**Hand-over after the customer visit: folding mini camera quadcopter**

The customer is a consumer brand that sells gadgets and toys and has them made under contract. They want a foldable mini quadcopter with a camera for first-time pilots who carry it in a bag. Volume is 150,000 a year. It is a cheap product, so cost decides close calls.

What they need:

- Folded, with everything fitted, it goes into their existing carry case: 140 × 105 × 75 mm inside.
- Ready to fly it weighs under 150 g.
- It hovers for 9 minutes on one 3.7 V lithium cell, with about 17 W as the hover budget.
- Spare batteries are sold separately. The owner swaps them without tools and cannot fit one wrongly. They charge overnight from the micro USB lead the brand already packs.
- Live 720p picture on a phone. The view goes from level to straight down and need not change in flight.
- It holds its position indoors.
- It senses obstacles on all four sides from about half a metre. The sensing unit must come off, because a cheaper version ships without it.
- The owner can replace a broken propeller blade with a small screwdriver.
- It survives handling: 25 N squeezing a folded arm at its tip, and a 25 N thumb press where a rear arm joins the body.
- Use is in rooms and outdoors on calm, dry days.
- IEC 62115 toy safety, radio approval and UN 38.3 battery transport apply.

The maker is a toy and small-electronics factory. It has its own toolroom, moulding hall, board line, printing, spraying, ultrasonic welding and packing. Nearby suppliers do turned, stamped, headed and sintered metal, springs, rubber, foam, magnets, cable sets, motors and cells.

# The design

**1. What the brief fixes**

The case and the 9 minutes pull against each other. Long hover wants large propellers, and the case wants small ones. The drawn parts add up to about 132 g, and I size the lift for that, or 33 g a rotor. The leads, the flight board's chips and the rotor guards come on top. For climb and control I want about 1.5 times that weight in thrust. The worst handling load is 25 N at a folded arm's tip.

**2. Large propellers that fold**

For a given thrust, the ideal hover power is inversely proportional to propeller diameter, so I make them large: 110 mm. Open, the rotor centres stand 129 × 172 mm apart, which leaves 19 mm between the front and rear discs.

Rigid 110 mm propellers would make the folded craft about 199 mm long if turned along it, and about 174 mm wide if turned across. So each blade swings on its own pivot, 6.5 mm from the rotor axis, and spin throws it straight out.

**3. Arms on two levels**

- *One level:* the folded front and rear beams would lie side by side. Each is 11.1 mm wide, so 92 mm grows to about 114 mm, and the case allows 105 mm.
- *Two levels:* the front arms fold rearward above the rear arms, which fold forward. The pods differ by 25 mm in height.

The result is 127 × 92 × 68 mm. The price is a leg under each front pod to reach the ground, and an order of unfolding: front arms first, because their legs stand in the rear arms' way.

**4. A motor that lies in the arm**

Hover needs about 3.2 mN m a rotor (estimate, to be tested). A cheap coreless 8520 motor gives 0.56 mN m/A. Driving directly it would need 3.2 / 0.56 = 5.7 A, so it must be geared.

Standing upright, its 20 mm can needs a 22 mm pod with walls. Mine is 13 mm. At the same ground clearance, the extra 9 mm lifts the upper level and the deck, and 68 + 9 = 77 mm misses the case. So the motor lies along the beam and drives a crown wheel.

- Gears: 9 and 48 teeth, module 0.3, ratio 5.33, in acetal, which runs dry.
- Hover current: 3.2 / (0.56 × 5.33 × 0.87) + 0.15 = 1.4 A.
- At the 2.2 A limit: 0.56 × 5.33 × 0.87 × 2.05 = 5.3 mN m.
- A 2 mm stainless shaft runs in two sintered bronze bushes. Its head takes the thrust.
- A motor's loss in hover, copper and idle current together, is 1.4² × 0.45 + 0.15 × 2.1 = 1.2 W. Downwash enters three slots in the arm's back and leaves through four in its cover.

**5. Hinges and stops for a squeezing hand**

Each arm turns on a hollow 6 mm trunnion carried above and below the root. The motor leads pass through it. A springy finger clicks into a rest at each end of the 110° swing.

Folded, the arm meets a buttress 10.4 mm from the hinge. The squeeze puts 25 × 73.4 / 10.4 = 176 N on it. Its root is about 27 mm², so the shear is 6.5 MPa. The arm's root bends at about 14 MPa. The buttress's face bears 176 / (2.4 × 2.8) = 26 MPa. All three lie under ABS's yield of about 40 MPa.

A rear arm's lower seat is an ear of the belly cover. Its two main ribs alone would see 25 × 13.8 / 6.5 = 53 MPa under the thumb, too much for ABS. So the ear is also screwed to the pillar that stops the open arm.

**6. A body that opens in layers**

The upper shell carries the flight board and a shelf with the front hinges. The lower shell carries the rear hinges and the battery bay. The belly cover holds the Wi-Fi board, the position camera and the nose camera's cheeks. The canopy closes over the front hinges and traps a one-piece milky polycarbonate light bar. Walls are about 1 mm with 1° of draft.

**7. A battery that goes in one way**

A hatch in the belly would cost the place of the Wi-Fi board and the position camera. The pack, 76 × 28 × 11.6 mm, slides in from the tail instead and ends about 7 mm proud for grip. Its upper edges are bevelled to fit the mouth's filled corners, where it stops if it is upside down. A thumb latch holds it.

The most it gives is 4 × 2.2 A for the motors plus about 0.4 A, or 9.2 A. That is under the cell's 10 A protection and the contacts' 3 × 4 = 12 A a pole. The controller cuts all motors when one jams. A micro USB socket in the pack's flank feeds a charger chip on the pack's own board. Charging at 250 mA takes at least 0.8 / 0.25 = 3.2 hours.

**8. A camera set by hand**

The view need not change in flight, so a tilt motor would be wasted money. The housing hangs between two cheeks, and two rubber rings, squeezed 15%, are meant to hold it anywhere over 90°. Its lower front corner swings 13.1 mm from an axis 13.8 mm above the ground, so it turns with the craft standing.

**9. Obstacle sensing that unplugs**

Four infrared emitters look out sideways and one receiver sits in a dome on top. Black tubes round the emitters and a tube round the receiver's legs stop light leaking across inside. A keyed foot stands in a ribbed collar of the deck, so knocks do not reach the four pins. A ramped barb lets go at a firm pull.

**10. Making**

- *Moulded ABS:* shells, belly cover, canopy, arms and covers, hub caps, camera, cheeks, turret, light tubes, battery case. At 150,000 a year moulds pay, and nearly all features draw in one direction.
- *Moulded acetal:* pinions, crown wheels, hubs.
- *Moulded polypropylene:* blades, which should bend when they hit something.
- *Moulded polycarbonate:* light bar and dome.
- *Metal:* shafts cold headed from wire and knurled; bushes sintered.
- *Others:* FR4 boards, die-cut foam.
- *Slides* only where a side hole demands one: crown wheel, hub, turret base.
- *Bought:* motors, cell, cameras, Wi-Fi module, LEDs, infrared receiver, charger chip, connectors, rings, and 54 thread-forming screws of 1.2 and 1.4 mm.

**11. Assembly and service**

1. Press the bushes into the arms and the pinions onto the motors. Fit shaft and motor, then press the wheel on over a 0.1 mm feeler, which sets the end float.
2. Close the arm covers and add the propellers.
3. Build the camera into the belly cover. Set the rear arms in the lower shell and screw the belly on.
4. Screw the flight board into the upper shell, then fit the front arms and the canopy.
5. Lay the halves side by side, push in seven keyed plugs, and close the body.
6. Plug in the turret and slide the battery home.

For a broken blade, one cross screw frees the propeller and two more open its hub.

**12. Check against the brief**

The rotor guards asked for below are still missing from the model that follows, and they hold up its release.

- Case: met without rotor guards, 127 × 92 × 68 mm in 140 × 105 × 75 mm; missed with closed rings, as one round a 110 mm propeller is wider than the case's 105 mm. The guards must fold or come apart to lie beside the turret; whether all four find room there is to be tried.
- Mass under 150 g: the drawn parts add up to 132 g, which leaves 150 − 132 = 18 g for leads, the flight board's chips and guards; to be weighed.
- Hover power: 4 × 1.4 A × 2.75 V = 15.4 W, plus video, lights and losses, about 17 W at 132 g, with nothing to spare. Leads, chips and guards take it past the budget, so the drawn parts must lose as much weight or the rotors need less power; to be tested.
- 9 minutes: 2.96 Wh / 17 W = 10.4 minutes to empty, so 9 leaves a small reserve at 132 g; to be tested.
- Battery swap and keying: met. The latch needs only a thumb. Upside down, the pack's 0.5 mm bevels strike corners filled by 2.5 mm; tail first, its 29.4 mm grip ribs strike the 28.4 mm mouth. Overnight charge: to be tested. The charger chip ends the charge by itself at 4.2 V and stops when the cell's thermistor reads hot, because a lithium cell overcharged at night can catch fire.
- Camera range: met, with stops at 0° (level) and 90° (straight down). The rings' holding torque, the picture and position hold: to be tested.
- Obstacles at half a metre: to be tested with the guards on, as the front ones stand in the side emitters' light. Removable: met, as only a snap and a four-pin plug hold it. The version without it needs a cap for the deck's opening, which isn't in the model yet.
- Blade change: met, with three cross-head screws.
- Squeeze: buttress and arm root pass by calculation, at 26 and 14 MPa against about 40; the whole hinge is to be tested.
- Thumb press: to be tested. The ear relies on its pillar, whose share of the load, and the stress left in the ribs, must be worked out first.
- Standards, and flight outdoors on calm days: to be tested.
- Spinning blades: missed. Unfolded, they can cut a finger or hurt an eye, so each pod needs a clip-on guard round its rotor. How the guards stow and what they may weigh must be worked out together. At 150 g in all, hover would take 15.4 × (150 / 132)^1.5 + 1.6 = 20.3 W, and 2.96 Wh / 20.3 W = 8.7 minutes misses the 9. So the guards must be light, or the body must shed weight for them; what they cost in thrust is to be tested.
- Cost: not costed.

Weak spots still open: thrust is an estimate of 52 g a rotor, 1.6 times the sizing weight. At 150 g in all it is only 4 × 52 / 150 = 1.4 times; the 1.5 I want holds up to 4 × 52 / 1.5 = 139 g, which leaves 7 g for leads, chips and guards. Beyond that the body must get lighter or the rotors stronger. Gear mesh depends on careful pressing, so the end float must be gauged on every arm. The tilting camera has only 0.7 mm over the ground; if the first mouldings touch, feet and legs must grow. There are many small screws.

design.py (build123d, millimetres) builds the pieces and their assembly, and ends with product, the parts list, where each made piece names the folder of its shop programs. Its other words: bodies: what moves as one, the first standing still; joins: how the copies of a body hold; joints: a tree, each at 0 in the pose drawn; after: joints that move first; holds_by: the pair that keeps a setting, or hand, or load; stops: copies that meet at the end of a range; couples: gears, screws, belts and cables; followers: pushed along until they touch; cables: drawn only; order: each copy with the way it comes from, and how far; show: about six seconds of the product at work; comes_out: pulls right out; limbs: a latch, tab or flap that bends as part of its piece; yearly: how many are made in a year; spec: the ratings, loads, sizes and flows of such a product; drives: what moves each axis; tools: tool points with their payload; balances: it walks, flies, swims or balances. Part 1 of 3:

FILE: design.py
"""Folding toy camera quadcopter with an obstacle turret, drawn folded. +X points to the tail, -Y is its left side."""

import math
from functools import cache

from build123d import *


CUT = Mode.SUBTRACT
SIDES = (-1, 1)  # left, right

# Mouldings
WALL, THIN, GAP, LEAD_IN = 1.0, 1.0, 0.2, 0.3
DRAFT, RIB_DRAFT, NO_DRAFT_TO = 1.0, 0.6, 3.0
SCREW_D, SCREW_PILOT, SCREW_CLEAR, BOSS_D = 1.4, 1.1, 1.6, 3.2  # thread-forming screws
SMALL_SCREW_D, SMALL_PILOT, SMALL_CLEAR, SMALL_HEAD = 1.2, 0.95, 1.4, 2.55  # those of the arms and hubs
WELL_D, WELL_BORE, WELL_LIP = 5.2, 3.2, 0.7  # sunk screw seats

# Levels of the body
BELLY_Z, FLOOR_Z, SEAM_Z, NECK_Z, CHIN_Z, RIM_Z, SHELF_Z = 4.4, 14.8, 23.6, 24.0, 28.3, 31.2, 37.4
LEDGE_Z = CHIN_Z + WALL + 0.1

# Plans of the body: (x, half width, corner radius), from nose to tail
HULL = [(-16, 20, 1), (27, 18.9, 200), (54.5, 17.3, 6), (57.5, 0, 45)]
TUB = [(-36, 17.2, 3), (-16, 17.2, 4), (-11, 19.87, 4), *HULL[1:]]
HOUSING = [(23.8, 23.4, 1.5), (31.5, 24, 2), (35.2, 29.5, 2), (45, 29.5, 5), (55.8, 24.5, 3)]
NECK = [(-53, 15.5, 3), (-30, 15.5, 1.5)]
CHIN = [(-64.2, 0, 49), (-54, 25.2, 3.5), (-37, 27.7, 40), (-15, 27, 6), (-7.8, 20.2, 0)]
SHELF = [(-39.9, 25.1, 2.5), (-27, 26.4, 8), (-15, 26.4, 3), (-8.4, 22, 1), (-7.9, 19.4, 0)]
BELLY = [(-35.3, 17, 2.5), (20, 17.3, 3), (24, 11, 2), (44, 11, 3)]
EARS = [(29.5, 25, 3), (38, 27.4, 8), (44, 25.4, 6), (54.1, 20.4, 2.8), (54.1, 15.8, 2.5), (43, 10, 2)]  # under the rear hinges
FLOOR_WINDOW, BAY_WINDOW = (-33, -18, 9.2), [(-11.7, 11.5, 0), (21.6, 11.5, 0.5), (23.5, 9.5, 1), (34.6, 9.5, 1)]  # from x, to x, half width; a plan
SHELF_WINDOW, SHELF_NOTCH, SHELF_RIB = (-37, -20, 9.4), (-12.6, 10.5), (-14, 4.5)  # the notch passes the front motors' plugs
CANOPY = [(-65.2, 0, 50), (-54.7, 26, 3.5), (-37, 29, 100), (14, 30.4, 12)]

# Upper shell
JOINT_X = -8  # where the canopy ends
SHOULDER_Z, SHOULDER_TILT, BEVEL = 42.6, 1, 48
DECK = [(-22, 44.7), (-8, 45.15), (4, 45.75), (16, 46.6), (28, 47.1), (43, 47.2), (60, 47.0)]  # x, crown
CROWN_R = 140
VENTS, VENT_W, VENT_PITCH, VENT_Y, VENT_FROM, VENT_TO = 7, 0.55, 1.5, 2.2, 24.8, 49.2  # narrow slots leave bars that fill
BUTTON_X, BUTTON_R, BUTTON_NECK, BUTTON_ROOT, SLIT, PLUNGER_X = 13.8, 5.3, 3.6, 21, 0.8, 10.8
SYMBOL_R, SYMBOL_DEPTH = 3.3, 0.2

# Canopy: (x, crown, edge of the sunk panel y and z, top of the shoulder y and z, z of the shoulder's run-out)
CANOPY_TOP = [(-63, 37.2, 14.9, 33.4, 17.9, 42.0, 39.6), (-60.5, 40.1, 15.0, 37.0, 17.9, 42.3, 39.9), (-58, 41.7, 15.1, 39.7, 17.8, 42.5, 40.2), (-55, 42.6, 15.2, 41.3, 17.8, 42.75, 40.5),
              (-51, 43.1, 15.4, 42.0, 17.7, 43.0, 40.8), (-45, 43.6, 15.7, 42.6, 17.6, 43.3, 41.1), (-36, 44.2, 16.1, 43.25, 17.4, 43.7, 41.5), (-22, 44.7, 16.5, 43.7, 17.2, 43.85, 41.8),
              (-5, 45.25, 16.6, 44.15, 17.2, 44.15, 42.0)]
CANOPY_ROUND = [(0, 28.5), (0.07, 31), (0.14, 33.5), (0.28, 36), (0.8, 38.4), (2.1, 40.4), (4.2, 41.9), (6.8, 43.2), (10, 44.8)]  # inset, z at the nose
CANOPY_TILT, BROW, CANOPY_CORNER, CANOPY_NOTCH_X = 1.7, 0.4, (-13.4, 31), -37.1
BAR_Z0, BAR_Z1, BAR_PROUD = 30.4, 35.2, 0.3
LAMP_X, LAMP_Y, LAMP_Z, LAMP_W, LAMP_H, LAMP_LENGTH, LAMP_RAKE, LAMP_RIM, LED_SEAT = -59.8, 20.8, 31.2, 9.8, 8.4, 6, 24, 0.8, 4.2

# Arms: x runs from the rotor to the hinge, +y inboard, z from the pod's underside
FRONT_HINGE, REAR_HINGE = (-20.5, 21), (37, 21)
FRONT_POD_Z, REAR_POD_Z, FRONT_DIP = 28.7, 3.7, 1.5  # the front arms rise toward their pods
ARM_LENGTH, ARM_OFFSET, ARM_TOE, ELBOW, ELBOW_R, ARM_SWING = 74, 6.2, 4, 50, 9, 110
ARM_HALF, ARM_WALL, ROOT_H, STEP_FROM, STEP_TO, SLOPE_FROM, RIDGE, CREASE = 5.55, 1.05, 7.6, 52, 55.5, 12, 2.9, (51, 52.8)
ROOT_TOP = {True: SHELF_Z - GAP - FRONT_POD_Z, False: FLOOR_Z - GAP - REAR_POD_Z}  # front, rear
TRUNNION_D, TRUNNION_BORE, TRUNNION_UP, TRUNNION_DOWN, COLLAR_D, ROOT_WALL = 6, 3.4, 2.3, 2.3, 8.4, 1.8
CAM_RISE, BUMP_R, BUMP_PROUD, FINGER_L, FINGER_T, FINGER_DROP = 0.6, 1.4, 1.0, 13.2, 2.2, 7  # a detent of 40 mN m
PILLAR_D, PILLAR_FACE, BUTTRESS_T, BUTTRESS_END, BUTTRESS_U = 5.6, 3.2, 2.4, 11.3, 10.4  # stops for 25 N at the pod
PILLAR_TURN, PILLAR_JOINT = {True: 9, False: 16}, {True: RIM_Z, False: 6.6}  # front and rear: degrees round the elbow at which the open arm meets its pillar; z of its screwed foot
SEAT_D, SEAT_RIB_X, SEAT_RIB_DROP, DRIVER_D = 8.8, 3.8, 1.8, 3.6  # the ribbed seats of the rear arms in the belly
POD_D, POD_H, POD_NOSE, NOSE_H, NOSE_HALF, NOTCH_W, NOTCH_Z = 19.2, 13, 12, 6.6, 5.6, 6.2, 3.6
LUG_ANGLE, LUG_H, LUG_W, LUG_PROUD = 34, 10.6, 2.8, 0.7
EAR_X, EAR_Y, EAR_D, EAR_H, EAR_BOSS_D, EAR_BOSS_H = 10.8, 6.4, 4.4, 4.5, 2.9, 10
COVER_SCREW_X, COVER_WELL_H, LEG_SCREWS, LEG_BOSS_H = 45, 2.6, [(-2, s * 5.3) for s in SIDES], 6.6
GRIP_X, GRIP_DEPTH, LEAD_D, LEAD_SQUEEZE, FORK_AT, FORK_D = 36, 4.4, 0.7, 0.14, (6.2, 3.2), 1.8  # the motor leads are held on both sides of the hinge
LEG_TOP, LEG_FOOT, LEG_HOLLOW = (-7.6, 1.8, 3.7), (-1.9, 1.4, 2.4), 25  # from x, to x, half width

# Rotor drive: a coreless 8520 motor lies in the arm and turns a crown wheel
MOTOR_D, MOTOR_L, MOTOR_X, MOTOR_Z, MOTOR_SHAFT_D, MOTOR_SHAFT_L = 8.5, 20, 9.6, 6, 1.0, 4
CRADLES, CRADLE_PLAY, MOTOR_PAD, MOTOR_PAD_X = (15, 26), 0.05, (7, 6, 1.2), 20  # a pad, squeezed by a third, presses the can up into the arm's cradles
# The downwash enters the arm's back under the blades, runs along the can and leaves through the cover: 1.2 W of loss in hover warms it by about 30 K
AIR_IN, AIR_OUT, AIR_SLOT, AIR_WAY = (17.6, 20.5, 23.4), (13, 28.2, 31, 33.8), (1.8, 5.4), 4
MODULE, PINION_TEETH, WHEEL_TEETH, PRESSURE, SHIFT, BACKLASH = 0.3, 9, 48, 20, 0.3, 0.11
PINION_TIP, PINION_ROOT, WHEEL_TIP, WHEEL_ROOT = 0.8, 1.25, 0.8, 1.35  # modules from the pitch plane
PINION_X, PINION_W, COLLAR_W, PRESS = 6.2, 1.8, 1.65, 0.04  # the teeth run on inside the wheel's, so that the collar stays clear of them as the motor's shaft floats
WHEEL_D, TEETH_FROM, WHEEL_Z, WHEEL_HUB_D, WHEEL_HUB_H = 15.6, 6.9, 13.2, 4.8, 2.9
BUSH_D, BUSH_L, BUSH_PROUD, BUSH_PLAY, BUSH_PRESS, CRUSH_RIBS, CRUSH_RIB_W = 4.5, 2, 0.15, 0.04, 0.06, 6, 0.5
SINK, LIFT = 0.04, 0.06  # end float, set by a feeler: at rest the wheel lies on the upper bush with backlash to spare, in flight the shaft's head pulls on the lower one
WEB_Z, TOWER_D, TOWER_Z0, TOWER_Z1 = 3.1, 6.7, 2.3, WHEEL_Z - SINK - BUSH_PROUD
SHAFT_D, SHAFT_HEAD_D, SHAFT_HEAD_H, SHAFT_Z = 2, 3.4, 0.6, TOWER_Z0 - BUSH_PROUD - LIFT
KNURL_D, KNURL_L, JOURNAL_L = 1.5, 5, WHEEL_Z - SHAFT_Z  # the knurl's crests, 1.6 across, pass the bushes
RELIEF_D, RELIEF_DEPTH = 2.3, 0.5  # room in the wheel for the shaft's shoulder, and as much over its tip: neither stops the wheel
SHAFT_PROFILE = [(0, -SHAFT_HEAD_H), (SHAFT_HEAD_D / 2 - 0.15, -SHAFT_HEAD_H), (SHAFT_HEAD_D / 2, 0.15 - SHAFT_HEAD_H), (SHAFT_HEAD_D / 2, 0), (SHAFT_D / 2, 0), (SHAFT_D / 2, JOURNAL_L),
                 (KNURL_D / 2, JOURNAL_L), (KNURL_D / 2, JOURNAL_L + KNURL_L - 0.5), (KNURL_D / 2 - LEAD_IN, JOURNAL_L + KNURL_L), (0, JOURNAL_L + KNURL_L)]

# Propeller
HUB_Z, HUB_L, HUB_W, HUB_T, HUB_BOSS_D, CAP_T, PIVOT_R, POST_D, EYE_H = 17.7, 20.2, 7.2, 1.2, 5.2, 1.3, 6.5, 3, 2.9
EYE_Z = HUB_Z + HUB_T + 0.1
CAP_Z = EYE_Z + EYE_H + 0.1
PAD_L, PAD_W = 8.6, 6.4
POST_CONE = (0.25, 0.4)  # the ends of the cap's posts centre themselves in cones in the hub
# The propeller slips onto a stem of the wheel and is held by one cross screw; taken off, it shows the two screws of its blades
STEM_D, STEM_FLAT, STEM_PLAY, STEM_TOP, CROSS_Z, CROSS_SEAT, BALANCE = 3.2, 1.3, 0.16, 21.8, 20.4, 2.25, (5.2, 1.6)
# Blade: (radius from the pivot, leading edge y and z, trailing edge y and z, thickness)
BLADE = [(1.8, 2.5, 1.8, -2.5, 1.1, 1.4), (4.6, 4.7, 2.0, -4.2, 0.3, 1.3), (8, 7.0, 2.2, -6.0, -1.8, 1.1), (12.5, 7.4, 2.2, -7.3, -2.9, 1.0), (18, 7.1, 2.2, -6.5, -2.7, 0.95),
         (25, 6.3, 2.1, -5.4, -1.8, 0.9), (33, 5.5, 2.0, -4.4, -0.9, 0.9), (41, 4.6, 1.9, -3.8, -0.2, 0.9), (47, 3.9, 1.8, -3.4, 0.1, 0.9)]
BLADE_TIP = [(47.8, 0.3, 0.8), (48.3, 0.9, 0.6)]  # radius, how far the edges draw in, thickness
# Aerofoil: (distance from the edge, share of the thickness) of a round nose, and of a tail that tapers to under 0.4. A rotor gives 58 g for 5.7 mN m at 9000 rpm
BLADE_NOSE, BLADE_TAIL, CAMBER = [(0.1, 0.46), (0.4, 0.82), (1.1, 1)], [(2.8, 1), (1.2, 0.82), (0, 0.4)], 0.05
BLADE_SWING = 107  # from straight out, until an edge meets the hub or its screw
# How hub, outer and inner blade lie on each arm (front or not, side): degrees toward the body
FOLDED = {(True, -1): (0, 2.5, -7), (True, 1): (0, 9.5, 0), (False, -1): (-13, -3.5, -12.5), (False, 1): (-13, -3.5, -12.5)}

# Nose camera
TILT_X, TILT_Z, TILT_RANGE = -48, 13.8, 90
FACE_Z, BEZEL_Z, BACK_Z, CAMERA_HALF, CAMERA_LOW, CAMERA_HIGH = 10, 5, -7, 11, -10.2, 8.6  # z ahead of the tilt axis, y up
FACE = [(-5.3, -8.6, 1.5), (10.5, -8.6, 1.3), (10.5, 7.7, 1.6), (-10.5, 7.7, 1.6), (-10.5, -2, 1.5)]
LENS_AT, CAMERA_WALL = (-4.6, -2.7), 1.1
PIVOT_D, PIVOT_L, TILT_PIN_D, TILT_PIN_R, RING_D = 4, 4.6, 2.4, 5.3, 1
CHEEK_Y, CHEEK_R, CHEEK_FACE_R, CHEEK_H, CHEEK_BEVEL, CHEEK_NECK = 11.3, 7.8, 6.3, 7.6, 2.2, 1.5
TAIL_Z, TAIL_T, TAIL_L, TAIL_LOW, TAIL_WALL_X = 0.5, 2.2, 21, 5.9, -29.6

# Turret: outlines are (half length, half width, fullness)
TURRET_X, TURRET_SEAM, TURRET_WAIST, TURRET_NECK, TURRET_TOP = -8.9, 59.1, 51.9, 48.9, 62.8
TURRET_PLAN, TURRET_CROWN, TURRET_RECESS, TURRET_FOOT = (17, 13.7, 2.2), (12.5, 9.3, 2.6), (9, 6.8, 3.5), (9.7, 9.4, 4)
RECESS_DEPTH, DOME_D, DOME_TOP = 0.9, 5.4, 68.2
PORT_Z, PORT_RING, PORT_BORE, LUG_SIZE, LUG_Y = 55.5, 5.6, 3.4, 7, 17.5
EMITTER_X, EMITTER_Y, LEG_HALF, LEG_BACK = 10.2, 6.9, 1.27, 1.05
TUBE_D, TUBE_BORE, TUBE_SUNK, TUBE_SEAT = 5.15, 3.05, 0.15, 0.6  # a black tube runs from each port back over its emitter
SCREEN_D, SCREEN_BORE, LID_T = 5.7, 3.4, 1.1  # the lid's tube walls the receiver off, down to the board
TURRET_BOARD, TURRET_BOARD_Z, TURRET_SCREWS = (22, 17, 0.8), 52.1, [(-5, -5.6), (-5, 5.6)]
PLUG_X, PLUG_PITCH, SPIGOT = -2.9, 2, (5.3, 11.2, 39.1)  # 4 pins at 2 mm; width, length, lower end
FOOT_TOP, FOOT_PLAY, FOOT_COLLAR_Z = 46.2, 0.07, 40.3  # the foot stands 5 deep in a collar, which takes the knocks
CATCH_W, CATCH_ROOT, CATCH_Z, CATCH_PROUD, CATCH_BACK = 5, 47.2, 40, 0.47, 55  # the barb under the collar, and the angle of its back

# Boards and battery
BOARD, BOARD_X, BOARD_Z, BOARD_CORNER = (42, 32, 0.8), 15, 37.8, 1.5
BOARD_HOLES = [(x, s * 13.4) for x in (-3, 33) for s in SIDES]
# Keyed right-angle connectors under the flight board: (poles, pitch, width, socket's depth, plug's length beyond it, pin)
MOTOR_LINK, SIGNAL_LINK, POWER_LINK = (2, 1.25, 4.25, 5.5, 1.3, 0.35), (4, 1.25, 6.75, 5.5, 1.3, 0.35), (2, 3, 7, 5, 5, 0.8)  # the first two are Molex PicoBlade
LINK_H, LINK_BACK, LINK_DEEP, LINK_GRIP = 3.5, 0.8, 3, 0.03  # a plug is that much wider than its socket's mouth
MOTOR_AT, POWER_AT, SIGNAL_AT = {True: (3, 9.6), False: (28.5, 12.6)}, (3, 0), (10.4, 14.6)  # front and rear; the headlights' is on the right, the Wi-Fi module's on the left
ANTENNA_PAD, CELL_PADS, PIN_HOLE, LEAD_HOLE, BATTERY_HOLE = (34, -3), [(1.2, -3), (1.2, 3), (1.2, 0)], 0.8, 0.6, 1.3  # the third pad is the thermistor's
SWITCH_H, SWITCH_GAP, SWITCH_TRAVEL = 2.1, 0.3, 0.25  # switch EVQP2
SOCKET_H, BAROMETER, FOAM, FOAM_Z = 4.3, (22, 8.5), (6, 6, 6), 39.2
WIFI, WIFI_X, WIFI_Z, WIFI_HOLES = (32, 20, 0.8), 2, 9.6, [(-11.5, 7.5), (15.5, -7.5)]
FLOW_X, MODULE_SIZE, MODULE_H, BARREL_D, BARREL_H = -22, 7, 2.4, 5.6, 5.4
FLOW_Z, HOOD_H = 8.8, 1.4
PACK_X0, PACK_X1, PACK_W, PACK_H, TRAY_H, STEP_X, STEP_H = -12, 64, 28, 11.6, 4.9, 4, 0.3
PACK_Z = FLOOR_Z + WALL + 0.1
PACK_BEVEL, PACK_FOOT = 2.4, 0.5  # the lid's bevel leads the pack in, and keys it: upside down, it stops at the mouth's filled corners
PACK_SCREWS, PACK_JOINT, PACK_BOSS_D, PACK_WELL_D = [(x, s * 10.2) for x in (4.75, 60.4) for s in SIDES], 8.2, 3, 4.7
BULKHEAD_X, GRIP_RIBS, GRIP_PROUD = 6.3, (57.5, 59.5, 61.5), 0.7
BAY_HALF, BAY_TOP = PACK_W / 2 + GAP, PACK_Z + PACK_H + GAP
ARCHES, ARCH_W, RAIL_Y, RAIL_END, RAIL_H, RAMP, KEEL_X = (-9, 19.4), 2.6, 8, 33.5, 3, (6, 1.5), 43  # a cage and a keel guide the pack's top all the way, and keep the leads off it
CELL, CELL_X = (50, 25, 7), 31.8  # lithium polymer 702550
PACK_BOARD, PACK_BOARD_X, PACK_BOARD_Z = (14, 25.4, 0.8), -3.8, 1.4
CONTACTS, CONTACT_PITCH, CONTACT_L, USB_W, USB_X, CHARGER_AT = 6, 2.54, 8.5, 8.2, -2.3, (-3, 10.5)  # three pins a pole; micro USB B
CONTACT_HALF, CONTACT_Z = CONTACTS * CONTACT_PITCH / 2, PACK_Z + PACK_BOARD_Z + PACK_BOARD[2] + CONTACT_PITCH / 2
LATCH_ROOT, LATCH_X, LATCH_TIP, LATCH_W, LATCH_T, BARB_W, BARB_H, LATCH_BEND, LATCH_TRAVEL = 44, 55.4, 65, 14, 1.25, 6, 0.8, 6.5, 2.3  # about 3 N on the pad frees the barb
PAD_RIDGES = [(60.1, 1.4), (62.3, 2), (64.5, 2.6)]  # x, height

# Screws of the body: (x, y, z of the joint)
TAIL_SCREWS = [(47, s * 22.5, 17.6) for s in SIDES]
CHIN_SCREWS = [(-43.6, s * 22, RIM_Z) for s in SIDES]
CANOPY_SCREWS = [(-16.3, s * 4.5, SHELF_Z + WALL) for s in SIDES]
BELLY_SCREWS = [(x, s * y, 8.5) for x, y in ((-22, 12), (37, 5)) for s in SIDES]
FEET = [(x, s * y) for x, y in ((-15, 14), (39, 9)) for s in SIDES]
WIFI_RISER = (-30, -7.2)  # where the Wi-Fi lead comes up through the floor


def tan(degrees):
    return math.tan(math.radians(degrees))


def polar(r, degrees):
    return Vector(r, 0).rotate(Axis.Z, degrees)


def both(half):
    """The corners of a symmetric plan, anticlockwise."""
    return [(x, -y, r) for x, y, r in half] + [(x, y, r) for x, y, r in reversed(half) if y]


def rect(x0, x1, y0, y1, r=0.0):
    (x0, x1), (y0, y1) = sorted((x0, x1)), sorted((y0, y1))
    return [(x0, y0, r), (x1, y0, r), (x1, y1, r), (x0, y1, r)]


def outline(corners, inset=0.0, z=0.0, least=0.3):
    """A closed wire through corners (x, y, radius), moved inward by inset."""
    points, bends = [Vector(x, y, z) for x, y, _ in corners], []
    for k, point in enumerate(points):
        come, go = (point - points[k - 1]).normalized(), (points[(k + 1) % len(points)] - point).normalized()
        turn = math.atan2(come.cross(go).Z, come.dot(go))
        inward = Vector(0, 0, 1).cross(come + go).normalized()
        point += inward * inset / math.cos(turn / 2)
        r = corners[k][2] and max(corners[k][2] - math.copysign(1, turn) * inset, least)
        run = r * abs(math.tan(turn / 2))
        bends.append((point - come * run, point + inward * math.copysign(r / math.cos(turn / 2) - r, turn), point + go * run))
    edges = []
    for k, (a, middle, b) in enumerate(bends):
        following = bends[(k + 1) % len(bends)][0]
        edges += [Edge.make_three_point_arc(a, middle, b)] if corners[k][2] else []
        edges += [Edge.make_line(b, following)] if (following - b).length > 1e-5 else []
    return Wire(edges)


def block(corners, z0, z1, draft=DRAFT, inset=0.0):
    """A prism that narrows from z0 toward z1; low ones need no draft."""
    if abs(z1 - z0) <= NO_DRAFT_TO or not draft:
        return Solid.extrude(Face(outline(corners, inset, z0)), (0, 0, z1 - z0))
    return Solid.make_loft([outline(corners, inset, z0), outline(corners, inset + abs(z1 - z0) * tan(draft), z1)], ruled=True)


def peg(x, y, d, z0, z1, draft=RIB_DRAFT):
    """A round boss, or the pin of a hole, that is d across at z0 and narrows toward z1."""
    base, high = Plane((x, y, z0), (1, 0, 0), (0, 0, z1 - z0)), abs(z1 - z0)
    if high <= NO_DRAFT_TO or not draft:
        return Solid.make_cylinder(d / 2, high, base)
    return Solid.make_cone(d / 2, d / 2 - high * tan(draft), high, base)


def across(points, y0, y1):
    """A profile of (x, z) points, drawn out along y."""
    return Solid.extrude(Face(Wire.make_polygon([(x, y0, z) for x, z in points])), (0, y1 - y0, 0))


def turned(points):
    """A profile of (r, z) points, revolved about z."""
    return Solid.revolve(Face(Wire.make_polygon([(r, 0, z) for r, z in points])), 360, Axis.Z)


def spigot(x, y, d, z0, z1, draft=RIB_DRAFT, lead=LEAD_IN):
    """A peg with a lead-in chamfer on its end at z1."""
    high = abs(z1 - z0)
    end = d / 2 - high * tan(draft) * (high > NO_DRAFT_TO)
    return turned([(0, 0), (d / 2, 0), (end, high - LEAD_IN), (end - lead, high), (0, high)]).moved(Plane((x, y, z0), (1, 0, 0), (0, 0, z1 - z0)).location)


def bore(x, y, d, z0, z1, draft=RIB_DRAFT, lead=LEAD_IN):
    """The pin of a hole with a lead-in chamfer at its mouth, z0."""
    high = abs(z1 - z0)
    end = d / 2 - high * tan(draft) * (high > NO_DRAFT_TO)
    return turned([(0, 0), (d / 2 + lead, 0), (d / 2, LEAD_IN), (end, high), (0, high)]).moved(Plane((x, y, z0), (1, 0, 0), (0, 0, z1 - z0)).location)


def prism(corners, *levels):
    """A solid through a plan at several levels (z, inset)."""
    return Solid.make_loft([outline(corners, inset, z) for z, inset in levels], ruled=True)


def oval(plan, z, inset=0.0):
    """A rounded square (half length, half width, fullness) as one smooth curve."""
    a, b, n = plan[0] - inset, plan[1] - inset, plan[2]
    reach = lambda t: (abs(math.cos(t)) ** n + abs(math.sin(t)) ** n) ** (-1 / n)
    turns = [(k + 4) * math.tau / 32 for k in range(32)]
    return Wire([Edge.make_spline([Vector(a * reach(t) * math.cos(t), b * reach(t) * math.sin(t), z) for t in turns], periodic=True, parameters=list(range(33)))])


def ovals(*levels):
    return Solid.make_loft([oval(*level) for level in levels], ruled=True)


def even(rows, count=24):
    """Rows at even steps of their first column, on smooth curves through the given ones."""
    given = [row[0] for row in rows]
    curves = [Edge.make_spline([Vector(row[0], row[k]) for row in rows], parameters=given) for k in range(1, len(rows[0]))]
    steps = [given[0] + (given[-1] - given[0]) * k / (count - 1) for k in range(count)]
    return [(x, *(curve.geom_adaptor().Value(x).Y() for curve in curves)) for x in steps]


def well(x, y, foot, joint, lip=WELL_LIP):
    """A sunk screw seat that rises from foot, with a lip that centres the boss above: its body, and its holes."""
    holes = [peg(x, y, WELL_BORE, foot - 0.01, joint - WALL), peg(x, y, SCREW_CLEAR, joint - WALL - 0.5, joint + 0.5)]
    return peg(x, y, WELL_D, foot + 0.5, joint + lip), holes + ([bore(x, y, BOSS_D + 0.1, joint + lip, joint)] if lip else [])


def boss(x, y, joint, top, depth=4.6, pilot=SCREW_PILOT):
    """A screw boss that hangs from top down to joint: its body, and its pilot hole."""
    return spigot(x, y, BOSS_D - 0.1 + 2 * (top - joint) * tan(DRAFT), top, joint, DRAFT, 0.2), peg(x, y, pilot, joint, joint + depth, 0)


def fit(features):
    """Adds bodies with their holes to the piece that is being built."""
    features = list(features)
    add([body for body, _ in features])
    for _, holes in features:
        add(holes, mode=CUT)


# ---------------------------------------------------------------- arms

def arm_place(front, side):
    """Where a folded arm lies; its inboard side is +y where hand(front, side) is 1."""
    x, y = FRONT_HINGE if front else REAR_HINGE
    heading = (180 if front else 0) + hand(front, side) * ARM_TOE
    return Pos(x, side * y, FRONT_POD_Z if front else REAR_POD_Z) * Rot(0, 0, heading) * Pos(-ARM_LENGTH, -hand(front, side) * ARM_OFFSET)


def hand(front, side):
    return side if front else -side


def handed(shape, way):
    return shape if way > 0 else shape.mirror(Plane.XZ)


HINGE = Vector(ARM_LENGTH, ARM_OFFSET)
ELBOW_X = ARM_LENGTH - ARM_OFFSET / tan(ELBOW)
POD_NOSE_PLAN = both([(-POD_NOSE, 0, 10), (1.2 - POD_NOSE, NOSE_HALF, 5), (-4.6, 8.35, 0), (0, 8.35, 0)])


def arm_plan(start=6.0):
    mitre, tip, aside = ARM_HALF * tan(ELBOW / 2), HINGE + polar(ARM_HALF, ELBOW), polar(ARM_HALF, ELBOW + 90)
    return [(start, -ARM_HALF, 0), (ELBOW_X + mitre, -ARM_HALF, ELBOW_R), (*tuple(tip - aside)[:2], ARM_HALF), (*tuple(tip + aside)[:2], ARM_HALF),
            (ELBOW_X - mitre, ARM_HALF, 1), (start, ARM_HALF, 0)]


def arm_half(z):
    return ARM_HALF - z * tan(DRAFT)


def arm_underside(front, x):
    return -FRONT_DIP * front * max(x - SLOPE_FROM, 0) / (STEP_FROM - SLOPE_FROM)


def above_arm(front, depth=0.0):
    """All above the arm's back, which twists from the level pod to a ridge on the inboard side, and steps down to the root."""
    root, wide = ROOT_TOP[front], 16
    rows = [(x, POD_H - 0.2, POD_H - 0.2) for x in (-20, SLOPE_FROM - 2)] + [(CREASE[0] - 0.7 * depth, root + 0.2, root + RIDGE), (CREASE[1] - 0.7 * depth, root, root), (100, root, root)]
    height = lambda outer, inner, y: (outer + inner) / 2 + (inner - outer) * y / (2 * ARM_HALF) - depth
    return Solid.make_loft([Wire.make_polygon([(x, -wide, height(outer, inner, -wide)), (x, wide, height(outer, inner, wide)), (x, wide, 30), (x, -wide, 30)]) for x, outer, inner in rows], ruled=True)


def below_arm(front, rise=0.0, wide=40):
    low, root = arm_underside(front, STEP_FROM), ROOT_TOP[front] - ROOT_H
    slope = [(SLOPE_FROM, rise)] if front else []
    return across([(-60, -60), (-60, rise), *slope, (STEP_FROM, low + rise), (STEP_TO + 0.5, root + rise), (130, root + rise), (130, -60)], -wide, wide)


def arm_body(front, inset=0.0):
    """The beam and root as one solid; with inset, the room inside, open below."""
    beam = block(arm_plan(MOTOR_X - ARM_WALL - GAP if inset else 6), -4, 16, inset=inset - 4 * tan(DRAFT))
    return beam.cut(above_arm(front, inset))


def root_flanks(front):
    """What thickens the walls of the low root between the step and the hub, and three webs that tie the trunnion to the hub."""
    inset, root = ARM_WALL / 2 - 4 * tan(DRAFT), ROOT_TOP[front]
    with BuildPart() as flanks:
        add(block(arm_plan(STEP_FROM), -4, 16, inset=inset))
        add(block(arm_plan(), -4, 16, inset=ROOT_WALL - 4 * tan(DRAFT)), mode=CUT)
        add(peg(HINGE.X, HINGE.Y, 2 * (arm_half(-4) - ARM_WALL - 0.05), -4, 16, DRAFT), mode=CUT)
        add([block(rect(TRUNNION_D / 2 - 0.4, ARM_HALF - 0.7, -1.05, 1.05), root - 0.5, root - ROOT_H + 0.5, RIB_DRAFT).rotate(Axis.Z, ELBOW + turn).translate(HINGE) for turn in (-70, 0, 70)])
        add([above_arm(front, ARM_WALL / 2), below_arm(front)], mode=CUT)
    return flanks.part


def pod_room(inset=THIN):
    return turned([(0, -1), (POD_D / 2 - inset - 0.1, -1), (POD_D / 2 - inset - 0.1, 0), (POD_D / 2 - inset - 0.15, WEB_Z + THIN - inset), (0, WEB_Z + THIN - inset)])


def pinion_slot():
    return block(rect(TOWER_D / 2 + 0.9, MOTOR_X + 1, -2.1, 2.1), -1, MOTOR_Z + 2, RIB_DRAFT)


def ear_notches():
    return [block(rect(EAR_X - EAR_D / 2 - 0.2, EAR_X + EAR_D / 2 + 0.2, s * 4, s * (EAR_Y + 3)), -0.1, EAR_H) for s in SIDES]


def air_slots(places, z):
    return [block(rect(x - AIR_SLOT[0] / 2, x + AIR_SLOT[0] / 2, -AIR_SLOT[1] / 2, AIR_SLOT[1] / 2, 0.6), z, z + NO_DRAFT_TO, 0) for x in places]


def trunnion_bore(front):
    return peg(HINGE.X, HINGE.Y, TRUNNION_BORE + 0.25, ROOT_TOP[front] - ROOT_H - TRUNNION_DOWN - 0.1, ROOT_TOP[front] + TRUNNION_UP + 0.1)


def bump_radius(front):
    return arm_half(ROOT_TOP[front] + GAP - FINGER_DROP) + 0.03 + BUMP_R - FINGER_DROP * tan(DRAFT)


@cache
def arm(front):
    root, foot = ROOT_TOP[front], ROOT_TOP[front] - ROOT_H
    rests = [90 - ARM_TOE, 90 - ARM_TOE - ARM_SWING]  # where the detent's bump lies, folded and open
    with BuildPart() as part:
        # Beam, root and pod
        add(arm_body(front))
        add(below_arm(front), mode=CUT)
        add(peg(0, 0, POD_D, 0, POD_H, DRAFT))
        add(block(POD_NOSE_PLAN, 0, NOSE_H))
        for s in SIDES:
            add(peg(7.3, s * 5.4, 3, 0, POD_H - 0.4, DRAFT))
            add(block(rect(POD_D / 2 - 1, POD_D / 2 + LUG_PROUD, -LUG_W / 2, LUG_W / 2, 0.7), NOSE_H - 0.5, LUG_H).rotate(Axis.Z, 180 + s * LUG_ANGLE))
        # Detent cam on the hub, between the two rests of the bump
        with BuildPart() as cam:
            add(Solid.make_cone(arm_half(foot) + CAM_RISE, arm_half(root) + CAM_RISE, ROOT_H, Plane((HINGE.X, HINGE.Y, foot), polar(1, rests[1]), (0, 0, 1)), ARM_SWING))
            add([peg(*tuple(HINGE + polar(bump_radius(front), a))[:2], 2 * BUMP_R + 0.02, root + 0.1, foot - 0.1, DRAFT) for a in rests], mode=CUT)
        # Hollows: channel, room under the pod, well for the wheel
        add(arm_body(front, ARM_WALL), mode=CUT)
        add(root_flanks(front))
        add(pod_room(), mode=CUT)
        add(block(POD_NOSE_PLAN, -0.5, NOTCH_Z - THIN - 0.1, 0, THIN + 0.1), mode=CUT)
        add(peg(0, 0, POD_D - 2 * THIN - 0.5, POD_H + 0.1, WEB_Z + THIN, 1.5), mode=CUT)
        # Notch for a guard's clip, with a step at its back
        with BuildPart(mode=CUT):
            add(block(rect(-POD_NOSE - 1, -7, -NOTCH_W / 2, NOTCH_W / 2), NOSE_H + 0.01, NOTCH_Z + 0.02))
            add(peg(0, 0, POD_D + 0.1, NOTCH_Z, NOSE_H + 0.1, DRAFT), mode=CUT)
            add(peg(0, 0, POD_D + 1.6, NOTCH_Z, NOSE_H - 0.6), mode=CUT)
        if front:  # bosses for the screws beside the leg
            add([peg(x, y, EAR_BOSS_D, WEB_Z + THIN, LEG_BOSS_H) for x, y in LEG_SCREWS])
            add([peg(x, y, SMALL_PILOT, WEB_Z, LEG_BOSS_H, 0) for x, y in LEG_SCREWS], mode=CUT)
        # Tower: each bush is pressed between crush ribs onto a shoulder, where the shaft's head and the wheel shut it in
        add([peg(0, 0, TOWER_D + GAP, WEB_Z + 0.5, TOWER_Z1, 1.3), peg(0, 0, TOWER_D, WEB_Z + 0.5, TOWER_Z0)])
        for z, way in ((TOWER_Z0, 1), (TOWER_Z1, -1)):
            with BuildSketch(Plane.XY.offset(z)):
                Circle(BUSH_D / 2 + 0.05)
                with PolarLocations(BUSH_D / 2, CRUSH_RIBS):
                    Rectangle(1, CRUSH_RIB_W, mode=CUT)
                Circle((BUSH_D - BUSH_PRESS) / 2)
            extrude(amount=way * (BUSH_L - BUSH_PROUD), mode=CUT)
            add(bore(0, 0, BUSH_D - 0.1, z, z + way), mode=CUT)
        add(peg(0, 0, BUSH_D - 0.7, TOWER_Z1, TOWER_Z0), mode=CUT)
        add(pinion_slot(), mode=CUT)
        # Motor cradles, end stop, the rib that grips the leads and the cover's boss, all hanging from the back
        with BuildPart():
            add([block(rect(x - 0.55, x + 0.55, -4.9, 4.9), POD_H, MOTOR_Z + 0.1, RIB_DRAFT) for x in CRADLES])
            add(Solid.make_cylinder(MOTOR_D / 2, MOTOR_L, Plane((MOTOR_X, 0, MOTOR_Z), z_dir=(1, 0, 0))), mode=CUT)
            add(block(rect(MOTOR_X + MOTOR_L + 0.05, MOTOR_X + MOTOR_L + 1.15, -4.9, 4.9), POD_H, MOTOR_Z + 2.2, RIB_DRAFT))
            add(block(rect(MOTOR_X, MOTOR_X + MOTOR_L + 2, -AIR_WAY / 2, AIR_WAY / 2), MOTOR_Z, POD_H + 1), mode=CUT)
            add(block(rect(GRIP_X - 0.6, GRIP_X + 0.6, -4.9, 4.9), POD_H, root - GRIP_DEPTH + (LEAD_D - LEAD_SQUEEZE) / 2))
            fit([boss(COVER_SCREW_X, 0, arm_underside(front, COVER_SCREW_X) + COVER_WELL_H, POD_H, pilot=SMALL_PILOT)])
            add(above_arm(front, ARM_WALL / 2), mode=CUT)
        add(air_slots(AIR_IN, POD_H - NO_DRAFT_TO + 0.5), mode=CUT)
        # Screw bosses on both flanks, over the cover's ears
        add(ear_notches(), mode=CUT)
        for s in SIDES:
            pad = rect(EAR_X - EAR_BOSS_D / 2, EAR_X + EAR_BOSS_D / 2, s * (ARM_HALF - 0.8), s * (EAR_Y + EAR_BOSS_D / 2))
            add(block([(x, y, EAR_BOSS_D / 2 * (abs(y) > EAR_Y)) for x, y, _ in pad], EAR_H, EAR_BOSS_H))
            add(peg(EAR_X, s * EAR_Y, SMALL_PILOT, EAR_H, EAR_BOSS_H - THIN, 0), mode=CUT)
        # Hollow trunnion, slit for the leads
        add([spigot(HINGE.X, HINGE.Y, TRUNNION_D + 2 * (ROOT_H - 0.5) * tan(RIB_DRAFT), root - 0.5, foot - TRUNNION_DOWN), spigot(HINGE.X, HINGE.Y, TRUNNION_D, root - 0.5, root + TRUNNION_UP)])
        add(trunnion_bore(front), mode=CUT)
        add(block(rect(-TRUNNION_D / 2 - 0.4, 0, -1.1, 1.1), foot - TRUNNION_DOWN - 0.1, root - ARM_WALL - 0.3).rotate(Axis.Z, ELBOW).translate(HINGE), mode=CUT)
    return part.part


def leg_section(z, inset=0.0):
    t = -z / FRONT_POD_Z
    x0, x1, half = (a + (b - a) * t for a, b in zip(LEG_TOP, LEG_FOOT))
    return outline(rect(x0, x1, -half, half, 0.9), inset, z)


def leg(inset=0.0, depth=FRONT_POD_Z, top=0.0):
    return Solid.make_loft([leg_section(top, inset), leg_section(-depth, inset)], ruled=True)


@cache
def arm_cover(front):
    half, seat = ARM_HALF - ARM_WALL - 0.12, arm_underside(front, COVER_SCREW_X)
    with BuildPart() as part:
        # Plate that lies in the mouth of pod and beam
        add(block(rect(MOTOR_X + 0.2, STEP_FROM - 0.5, -half, half), -4, 4, 0))
        add(block(rect(4.5, MOTOR_X + 1, -1.9, 1.9), -1, 2))
        add(peg(0, 0, POD_D - 2 * THIN - 0.5, -1, 2))
        add(block(POD_NOSE_PLAN, -1, 2, 0, THIN + 0.25))
        add(below_arm(front), mode=CUT)
        add(below_arm(front, THIN), mode=Mode.INTERSECT)
        if front:  # a level seat for the motor's pad
            add(block(rect(CRADLES[0], CRADLES[1], -MOTOR_PAD[1] / 2, MOTOR_PAD[1] / 2), THIN / 2 - 0.1, THIN))
        add(air_slots(AIR_OUT, -1.5), mode=CUT)
        # Ears, motor cradles, the rib that grips the leads and the sunk seat of the third screw
        add(block(rect(EAR_X - 1.2, EAR_X + 0.9, -EAR_Y, EAR_Y), 0, THIN))
        add([peg(EAR_X, s * EAR_Y, EAR_D, 0, EAR_H) for s in SIDES])
        for s in SIDES:
            add([peg(EAR_X, s * EAR_Y, SMALL_HEAD, 0, EAR_H - WALL), peg(EAR_X, s * EAR_Y, SMALL_CLEAR, 3, EAR_H)], mode=CUT)
        with BuildPart():
            add([block(rect(x - 0.65, x + 0.65, -3.2, 3.2), arm_underside(front, x) + 0.5, MOTOR_Z - 2.4, RIB_DRAFT) for x in CRADLES])
            add(Solid.make_cylinder(MOTOR_D / 2, MOTOR_L, Plane((MOTOR_X, 0, MOTOR_Z - CRADLE_PLAY), z_dir=(1, 0, 0))), mode=CUT)
        add(block(rect(GRIP_X - 0.65, GRIP_X + 0.65, -3.6, 3.6), arm_underside(front, GRIP_X) + 0.5, ROOT_TOP[front] - GRIP_DEPTH - (LEAD_D - LEAD_SQUEEZE) / 2))
        body, holes = well(COVER_SCREW_X, 0, seat, seat + COVER_WELL_H, 0)
        add(body)
        add(holes + [peg(COVER_SCREW_X, 0, WELL_BORE - 0.02, seat - 1, seat + 0.5)], mode=CUT)
        # Two ribs bear on the pod's web, on either side of the tower
        with BuildPart():
            add([block(rect(-POD_D / 2, POD_D / 2, s * (2.8 if front else 3.55), s * 4.6), THIN, WEB_Z) for s in SIDES])
            add(peg(0, 0, POD_D - 2 * THIN - 0.7, THIN, WEB_Z), mode=Mode.INTERSECT)
            if front:
                add(peg(0, 0, TOWER_D + 2 * GAP, TOWER_Z0 - GAP, WEB_Z), mode=CUT)
        if front:  # the leg, and a sunk screw on each side of it
            add([leg(), *(peg(x, y, EAR_D, THIN, WEB_Z) for x, y in LEG_SCREWS)])
            add(leg(THIN, LEG_HOLLOW, THIN + 0.1), mode=CUT)
            add([peg(x, y, d, 0, top, 0) for x, y in LEG_SCREWS for d, top in ((SMALL_HEAD, WEB_Z - WALL), (SMALL_CLEAR, WEB_Z))], mode=CUT)
    return part.part


def make_front_left_arm():
    return arm(True).mirror(Plane.XZ)


def make_front_right_arm():
    return arm(True)


def make_rear_left_arm():
    return arm(False)


def make_rear_right_arm():
    return arm(False).mirror(Plane.XZ)


def make_front_arm_cover():
    return arm_cover(True)


def make_rear_arm_cover():
    return arm_cover(False)


# ---------------------------------------------------------------- rotor drive and propeller

def involute(angle):
    return math.tan(angle) - angle


def tooth_angle(r):
    """Half the angle that a pinion tooth spans at radius r."""
    pitch_r, alpha = MODULE * PINION_TEETH / 2, math.radians(PRESSURE)
    thick = MODULE * (math.pi / 2 + 2 * SHIFT * math.tan(alpha))
    return thick / (2 * pitch_r) + involute(alpha) - involute(math.acos(min(pitch_r * math.cos(alpha) / r, 1)))


PINION_R = MODULE * (PINION_TEETH / 2 + SHIFT)  # from its axis to the wheel's pitch plane


def make_pinion():
    root, tip = PINION_R - PINION_ROOT * MODULE, PINION_R + PINION_TIP * MODULE
    base = MODULE * PINION_TEETH / 2 * math.cos(math.radians(PRESSURE))
    spot = lambda r, way, turn: polar(r, turn + way * math.degrees(tooth_angle(r)))
    with BuildPart() as part:
        with BuildSketch():
            with BuildLine():
                for k in range(PINION_TEETH):
                    turn, step = k * 360 / PINION_TEETH, 360 / PINION_TEETH
                    for way in SIDES:
                        Line(spot(root, way, turn), spot(base, way, turn))
                        ThreePointArc(*(spot(r, way, turn) for r in (base, (base + tip) / 2, tip)))
                    Line(spot(tip, -1, turn), spot(tip, 1, turn))
                    ThreePointArc(spot(root, 1, turn), polar(root, turn + step / 2), spot(root, -1, turn + step))
            make_face()
        extrude(amount=PINION_W)
        add(peg(0, 0, 2 * tip + 0.1, PINION_W, PINION_W + COLLAR_W))
        add(bore(0, 0, MOTOR_SHAFT_D - PRESS, 0, PINION_X + PINION_W - MOTOR_X + MOTOR_SHAFT_L, 0, 0.15), mode=CUT)  # it stops on the shaft's end
    return part.part


def wheel_tooth(r):
    """A crown tooth's section at radius r: the rack that rolls on the pinion there."""
    roll = r * PINION_TEETH / WHEEL_TEETH
    slope = math.tan(math.acos(MODULE * PINION_TEETH / 2 * math.cos(math.radians(PRESSURE)) / roll))
    half = lambda h: math.pi * r / WHEEL_TEETH - roll * tooth_angle(roll) - BACKLASH / 2 + (h - roll) * slope
    tip, root = PINION_R - WHEEL_TIP * MODULE, PINION_R + WHEEL_ROOT * MODULE + 0.02
    return Wire.make_polygon([(r, way * half(h), MOTOR_Z + h) for way, h in ((-1, tip), (1, tip), (1, root), (-1, root))])


WHEEL_RIM, STEM_Z = MOTOR_Z + PINION_R + WHEEL_ROOT * MODULE, WHEEL_Z + WHEEL_HUB_H


def beyond_flat(x, z0, z1, draft=RIB_DRAFT):
    """What a flat at -x takes off a round stem or boss."""
    return across([(-x, z0), (-x + (z1 - z0) * tan(draft), z1), (-HUB_W, z1), (-HUB_W, z0)], -HUB_W / 2, HUB_W / 2)


def cross_hole(d, mouth, z):
    """For the propeller's screw, which comes from -x."""
    return bore(0, 0, d, 0, mouth + HUB_BOSS_D / 2 + 0.2, 0, 0.15).moved(Plane((-mouth, 0, z), z_dir=(1, 0, 0)).location)


def make_crown_wheel():
    rim, top = WHEEL_RIM, WHEEL_Z + THIN
    with BuildPart() as part:
        with BuildSketch(Plane.XZ):
            Polygon((0, WHEEL_Z), (TEETH_FROM - 0.15, WHEEL_Z), (TEETH_FROM - 0.05, rim), (WHEEL_D / 2 + 0.05, rim), (WHEEL_D / 2 - 0.05, top - 0.1), (WHEEL_D / 2 - 0.35, top + 0.25),
                    (WHEEL_D / 2 - 0.8, top + 0.25), (WHEEL_D / 2 - 1.1, top), (WHEEL_HUB_D / 2, top), (WHEEL_HUB_D / 2, STEM_Z), (0, STEM_Z), align=None)
        revolve(axis=Axis.Z)
        add(spigot(0, 0, STEM_D, STEM_Z, STEM_TOP))
        add([beyond_flat(STEM_FLAT, WHEEL_Z + KNURL_L + 0.8, STEM_TOP + 0.1), cross_hole(SMALL_PILOT, STEM_FLAT, CROSS_Z)], mode=CUT)
        add(peg(0, 0, RELIEF_D, WHEEL_Z, WHEEL_Z + RELIEF_DEPTH), mode=CUT)
        add(bore(0, 0, KNURL_D - PRESS, WHEEL_Z + RELIEF_DEPTH, WHEEL_Z + KNURL_L + RELIEF_DEPTH, 0, 0.08), mode=CUT)
        with PolarLocations(0, WHEEL_TEETH, 180 / WHEEL_TEETH):
            add(Solid.make_loft([wheel_tooth(TEETH_FROM), wheel_tooth(WHEEL_D / 2)], ruled=True))
    return part.part


def make_rotor_shaft():
    with BuildPart() as part:
        with BuildSketch(Plane.XZ):
            Polygon(*SHAFT_PROFILE, align=None)
        revolve(axis=Axis.Z)
    return part.part


def make_bush():
    with BuildPart() as part:
        Cylinder(BUSH_D / 2, BUSH_L, align=(Align.CENTER, Align.CENTER, Align.MIN))
        Cylinder((SHAFT_D + BUSH_PLAY) / 2, 2 * BUSH_L + 1, mode=CUT)
        chamfer(part.edges().filter_by(GeomType.CIRCLE).group_by(SortBy.RADIUS)[0], LEAD_IN)
    return part.part


def post_end(z):
    return Solid.make_cone(POST_D / 2, POST_D / 2 - POST_CONE[0], POST_CONE[1], Plane((0, 0, z), z_dir=(0, 0, -1)))


def make_hub():
    foot, top = STEM_Z - HUB_Z, CAP_Z - HUB_Z - 0.1
    with BuildPart() as part:
        with BuildSketch():
            SlotOverall(HUB_L, HUB_W, rotation=90)
            with Locations((0, -PIVOT_R), (0, PIVOT_R)):
                Circle(SMALL_CLEAR / 2, mode=CUT)
        extrude(amount=HUB_T)
        with Locations((0, -PIVOT_R), (0, PIVOT_R)):
            add(post_end(HUB_T), mode=CUT)
        add([peg(0, 0, HUB_BOSS_D, 0, foot), peg(0, 0, HUB_BOSS_D, HUB_T, top, 0)])
        add(block(rect(1, HUB_W / 2 - 0.05, -BALANCE[0] / 2 + 0.1, BALANCE[0] / 2 - 0.1, 0.5), 0, -BALANCE[1]))  # balances the cross screw's head
        # Seat of the wheel's stem, with the flat that lines the cross holes up, and centres the hub when the screw draws it home
        with BuildPart(mode=CUT):
            add(bore(0, 0, STEM_D + STEM_PLAY, foot, top))
            add(beyond_flat(STEM_FLAT + 0.02, WHEEL_Z + KNURL_L + 0.9 - HUB_Z, top + 0.1), mode=CUT)
        add([beyond_flat(CROSS_SEAT, HUB_T, top + 0.1, 0), cross_hole(SMALL_CLEAR - 0.1, CROSS_SEAT, CROSS_Z - HUB_Z)], mode=CUT)
    return part.part


def make_hub_cap():
    foot = HUB_Z + HUB_T - CAP_Z
    with BuildPart() as part:
        with BuildSketch():
            SlotOverall(HUB_L, HUB_W, rotation=90)
        extrude(amount=CAP_T)
        fillet(part.edges().group_by(Axis.Z)[-1], 0.3)
        with Locations((0, -PIVOT_R), (0, PIVOT_R)):
            add([peg(0, 0, POST_D, 0, foot, 0), post_end(foot)])
            add(peg(0, 0, SMALL_PILOT, foot - POST_CONE[1], CAP_T - 0.95, 0), mode=CUT)
    return part.part


def blade_rows():
    _, lead_y, lead_z, trail_y, trail_z, _ = BLADE[-1]
    rise = (lead_z - trail_z) / (lead_y - trail_y)
    return even(BLADE) + [(r, lead_y - less, lead_z - rise * less, trail_y + less, trail_z + rise * less, thick) for r, less, thick in BLADE_TIP]


def camber_line(row, share):
    r, lead_y, lead_z, trail_y, trail_z, _ = row
    return Vector(r, lead_y + (trail_y - lead_y) * share, lead_z + (trail_z - lead_z) * share + 4 * CAMBER * (lead_y - trail_y) * share * (1 - share))


def blade_section(row):
    chord = row[1] - row[3]
    foil = [(run / chord, thick) for run, thick in BLADE_NOSE] + [(0.33, 1)] + [(1 - run / chord, thick) for run, thick in BLADE_TAIL]
    face, back = ([camber_line(row, share) + Vector(0, 0, s * thick * row[5] / 2) for share, thick in foil] for s in SIDES)
    steps = [math.sqrt(share) for share, _ in foil]
    skin = Edge.make_spline([*back[::-1], camber_line(row, 0), *face], parameters=[*(1 - step for step in steps[::-1]), 1, *(1 + step for step in steps)])
    return Wire([skin, Edge.make_line(face[-1], back[-1])])


@cache
def make_blade_a():
    with BuildPart() as part:
        add(Solid.make_loft([blade_section(row) for row in blade_rows()]))
        with BuildSketch():
            Circle(HUB_W / 2 - 0.1)
        extrude(amount=EYE_H)
        with BuildSketch(Plane.XY.offset(0.35)):
            with Locations((PAD_L / 2, -0.3)):
                SlotOverall(PAD_L, PAD_W)
        extrude(amount=EYE_H - 0.35)
        add(bore(0, 0, POST_D + GAP, EYE_H, 0), mode=CUT)
    return part.part


def make_blade_b():
    return make_blade_a().mirror(Plane.XZ)


# ---------------------------------------------------------------- body

def hinge_at(front, side):
    x, y = FRONT_HINGE if front else REAR_HINGE
    return Vector(x, side * y, SHELF_Z if front else FLOOR_Z)


def swung(front, side, angle):
    """Where an arm lies when it is opened so far."""
    hinge = Pos(*tuple(hinge_at(front, side))[:2])
    return hinge * Rot(0, 0, hand(front, side) * angle) * hinge.inverse() * arm_place(front, side)


def pillar_place(front, side):
    """The pillar that stops the open arm, on the floor's level; its x points at the arm."""
    way, turn = hand(front, side), PILLAR_TURN[front]
    elbow = Vector(ELBOW_X + (ARM_HALF - ELBOW_R) * tan(ELBOW / 2), ELBOW_R - ARM_HALF)
    spot = elbow + polar(ELBOW_R - ARM_HALF + arm_half(ROOT_TOP[front] + GAP) + PILLAR_D / 2 + 0.05, turn - 90)
    return Pos(0, 0, -FRONT_POD_Z if front else -REAR_POD_Z) * swung(front, side, ARM_SWING) * Pos(spot.X, way * spot.Y) * Rot(0, 0, way * (turn + 90))


def pillars(front):
    return [tuple(pillar_place(front, s).position)[:2] for s in SIDES]


PILLAR_SCREWS, SEAT_SCREWS = ([(x, y, PILLAR_JOINT[front]) for x, y in pillars(front)] for front in (True, False))  # the front pillars hold the two shells together, the rear ones the belly's ears

def finger_plan(front, side, u0, u1, v0, v1):
    """A rectangle beside a hinge: u away from the folded pod, v inboard from the face of the detent finger."""
    at, way, face = hinge_at(front, side), -1 if front else 1, bump_radius(front) - BUMP_R + BUMP_PROUD
    return rect(at.X + way * u0, at.X + way * u1, at.Y - side * (face + v0), at.Y - side * (face + v1))


def fork_at(front, side):
    return hinge_at(front, side) + Vector(FORK_AT[0] * (1 if front else -1), -side * FORK_AT[1], WALL)


def hinge_seat(front, side):
    """Adds to the plate above an arm's root: the trunnion's collar, a springy detent finger in a window, both stops, and a fork that grips the leads."""
    at, fork, stand = hinge_at(front, side), fork_at(front, side), pillar_place(front, side)
    low, top = at.Z - FINGER_DROP, at.Z + WALL
    add(block(finger_plan(front, side, -2.8, FINGER_L, -BUMP_PROUD - 1, FINGER_T + 1), at.Z, top), mode=CUT)
    add(peg(at.X, at.Y, COLLAR_D, top, at.Z - GAP + TRUNNION_UP))
    add(bore(at.X, at.Y, TRUNNION_D + GAP, at.Z, at.Z + TRUNNION_UP), mode=CUT)
    finger, y = finger_plan(front, side, -1.8, FINGER_L + 1, 0, FINGER_T), at.Y - side * bump_radius(front)
    add([block(finger, at.Z, top), block(finger, at.Z, low, RIB_DRAFT), block(finger_plan(front, side, FINGER_L, FINGER_L + 2, -2 + front * 0.2, FINGER_T + 1 + front * 0.4), at.Z, low, RIB_DRAFT)])
    add([peg(at.X, y, 2 * BUMP_R, at.Z, top), peg(at.X, y, 2 * BUMP_R, at.Z, low, DRAFT)])
    add([peg(fork.X, fork.Y + s * (FORK_D / 2 + LEAD_D - LEAD_SQUEEZE / 2), FORK_D, top, top + NO_DRAFT_TO) for s in SIDES])
    # Stops, each with a face that fits the arm's flank: a buttress, and a pillar whose foot is screwed to the piece below
    pillar, joint, x = stand.position, PILLAR_JOINT[front], at.X + (BUTTRESS_U if front else -BUTTRESS_U)
    foot = joint + WELL_LIP
    if front:  # a web ties the pillar to the finger's root
        add(block(finger_plan(front, side, FINGER_L + 0.2, FINGER_L + 1.8, -3.6, 0), at.Z, foot + 0.3, RIB_DRAFT))
    flank = handed(block(arm_plan(), -4, 16, inset=-4 * tan(DRAFT) - 0.01), hand(front, side))
    add(block(rect(x - BUTTRESS_T / 2, x + BUTTRESS_T / 2, side * (BUTTRESS_END - front * 0.6), at.Y + side * 3), at.Z, at.Z - NO_DRAFT_TO).cut(swung(front, side, 0) * flank))
    add((stand * block(rect(1, PILLAR_D / 2 + 0.6, -PILLAR_FACE / 2, PILLAR_FACE / 2), at.Z, foot + 0.5, RIB_DRAFT)).cut(swung(front, side, ARM_SWING) * flank))
    add([peg(pillar.X, pillar.Y, PILLAR_D, at.Z, foot, DRAFT), spigot(pillar.X, pillar.Y, BOSS_D - 0.05, foot, joint, lead=0.2)])
    add(peg(pillar.X, pillar.Y, SCREW_PILOT, joint, top, 0), mode=CUT)


def window(x0, x1, half, z):
    return block(rect(x0, x1, -half, half, 1.5), z, z + WALL)


@cache
def below_deck(depth=0.0):
    sag = CROWN_R - math.sqrt(CROWN_R ** 2 - 30 ** 2)
    rows = []
    for x, z in DECK:
        a, b = Vector(x, -30, z - depth - sag), Vector(x, 30, z - depth - sag)
        rows.append(Wire([Edge.make_three_point_arc(a, (x, 0, z - depth), b), *Wire.make_polygon([b, (x, 30, 10), (x, -30, 10), a], close=False).edges()]))
    return Solid.make_loft(rows)


@cache
def hull(depth=0.0):
    """The upper shell's skin, or a skin so much inside it: drafted flanks, a bevel, and the crowned deck."""
    plan, foot, run = both(HULL), SEAM_Z - 2 * bool(depth), 4.8
    inset, drop = depth + (SHOULDER_Z - SEAM_Z) * tan(DRAFT), depth * tan(45 - BEVEL / 2)
    tilt = Pos(JOINT_X, 0, SHOULDER_Z) * Rot(0, -SHOULDER_TILT, 0) * Pos(-JOINT_X, 0, 0)
    rings = [outline(plan, depth + (foot - SEAM_Z) * tan(DRAFT), foot), outline(plan, inset, -drop).moved(tilt), outline(plan, inset + run, run * tan(BEVEL) - drop, 4).moved(tilt)]
    return Solid.make_loft(rings, ruled=True) & below_deck(depth)


def ahead_of_joint():
    return across([(-100, -10), (JOINT_X + 0.9, -10), (JOINT_X + 0.1, SHELF_Z), (JOINT_X + 0.1, SHELF_Z + WALL), (JOINT_X + 0.3, 56), (-100, 56)], -70, 70)


def bay_mouth(z0, z1, corner=0.0):
    """The battery's way in through the tail; its corners at z1 may be filled."""
    wide = BAY_HALF + abs(z1 - z0) * tan(DRAFT)
    side = [(wide, z0), (BAY_HALF, z1 - corner)] + [(BAY_HALF - corner, z1)] * bool(corner)
    return Solid.extrude(Face(Wire.make_polygon([(50, y, z) for y, z in side] + [(50, -y, z) for y, z in side[::-1]])), (12, 0, 0))


def ramp(x, half):
    """What flares the rear end of a top guide, at x."""
    return across([(x - RAMP[0], BAY_TOP), (x, BAY_TOP + RAMP[1]), (x + 0.5, BAY_TOP + RAMP[1]), (x + 0.5, BAY_TOP - 1), (x - RAMP[0], BAY_TOP - 1)], -half, half)


def vent_slots():
    with BuildSketch(Plane.XY.offset(SHOULDER_Z + 1.5)) as slots:
        for k in range(VENTS):
            y = VENT_Y + k * VENT_PITCH
            end = VENT_TO - y * y / 90
            with Locations([((VENT_FROM + end) / 2, s * y) for s in SIDES]):
                SlotOverall(end - VENT_FROM, VENT_W)
    return [Solid.extrude(face, (0, 0, 5)) for face in slots.sketch.faces()]


def button_slit():
    with BuildSketch(Plane.XY.offset(SHOULDER_Z)) as slit:
        for grow, mode in ((SLIT / 2, Mode.ADD), (-SLIT / 2, CUT)):
            with Locations((BUTTON_X, 0)):
                Circle(BUTTON_R + grow, mode=mode)
                Rectangle(BUTTON_ROOT - BUTTON_X + 0.2 - grow, 2 * (BUTTON_NECK + grow), align=(Align.MIN, Align.CENTER), mode=mode)
    return Solid.extrude(slit.sketch.face(), (0, 0, 6))
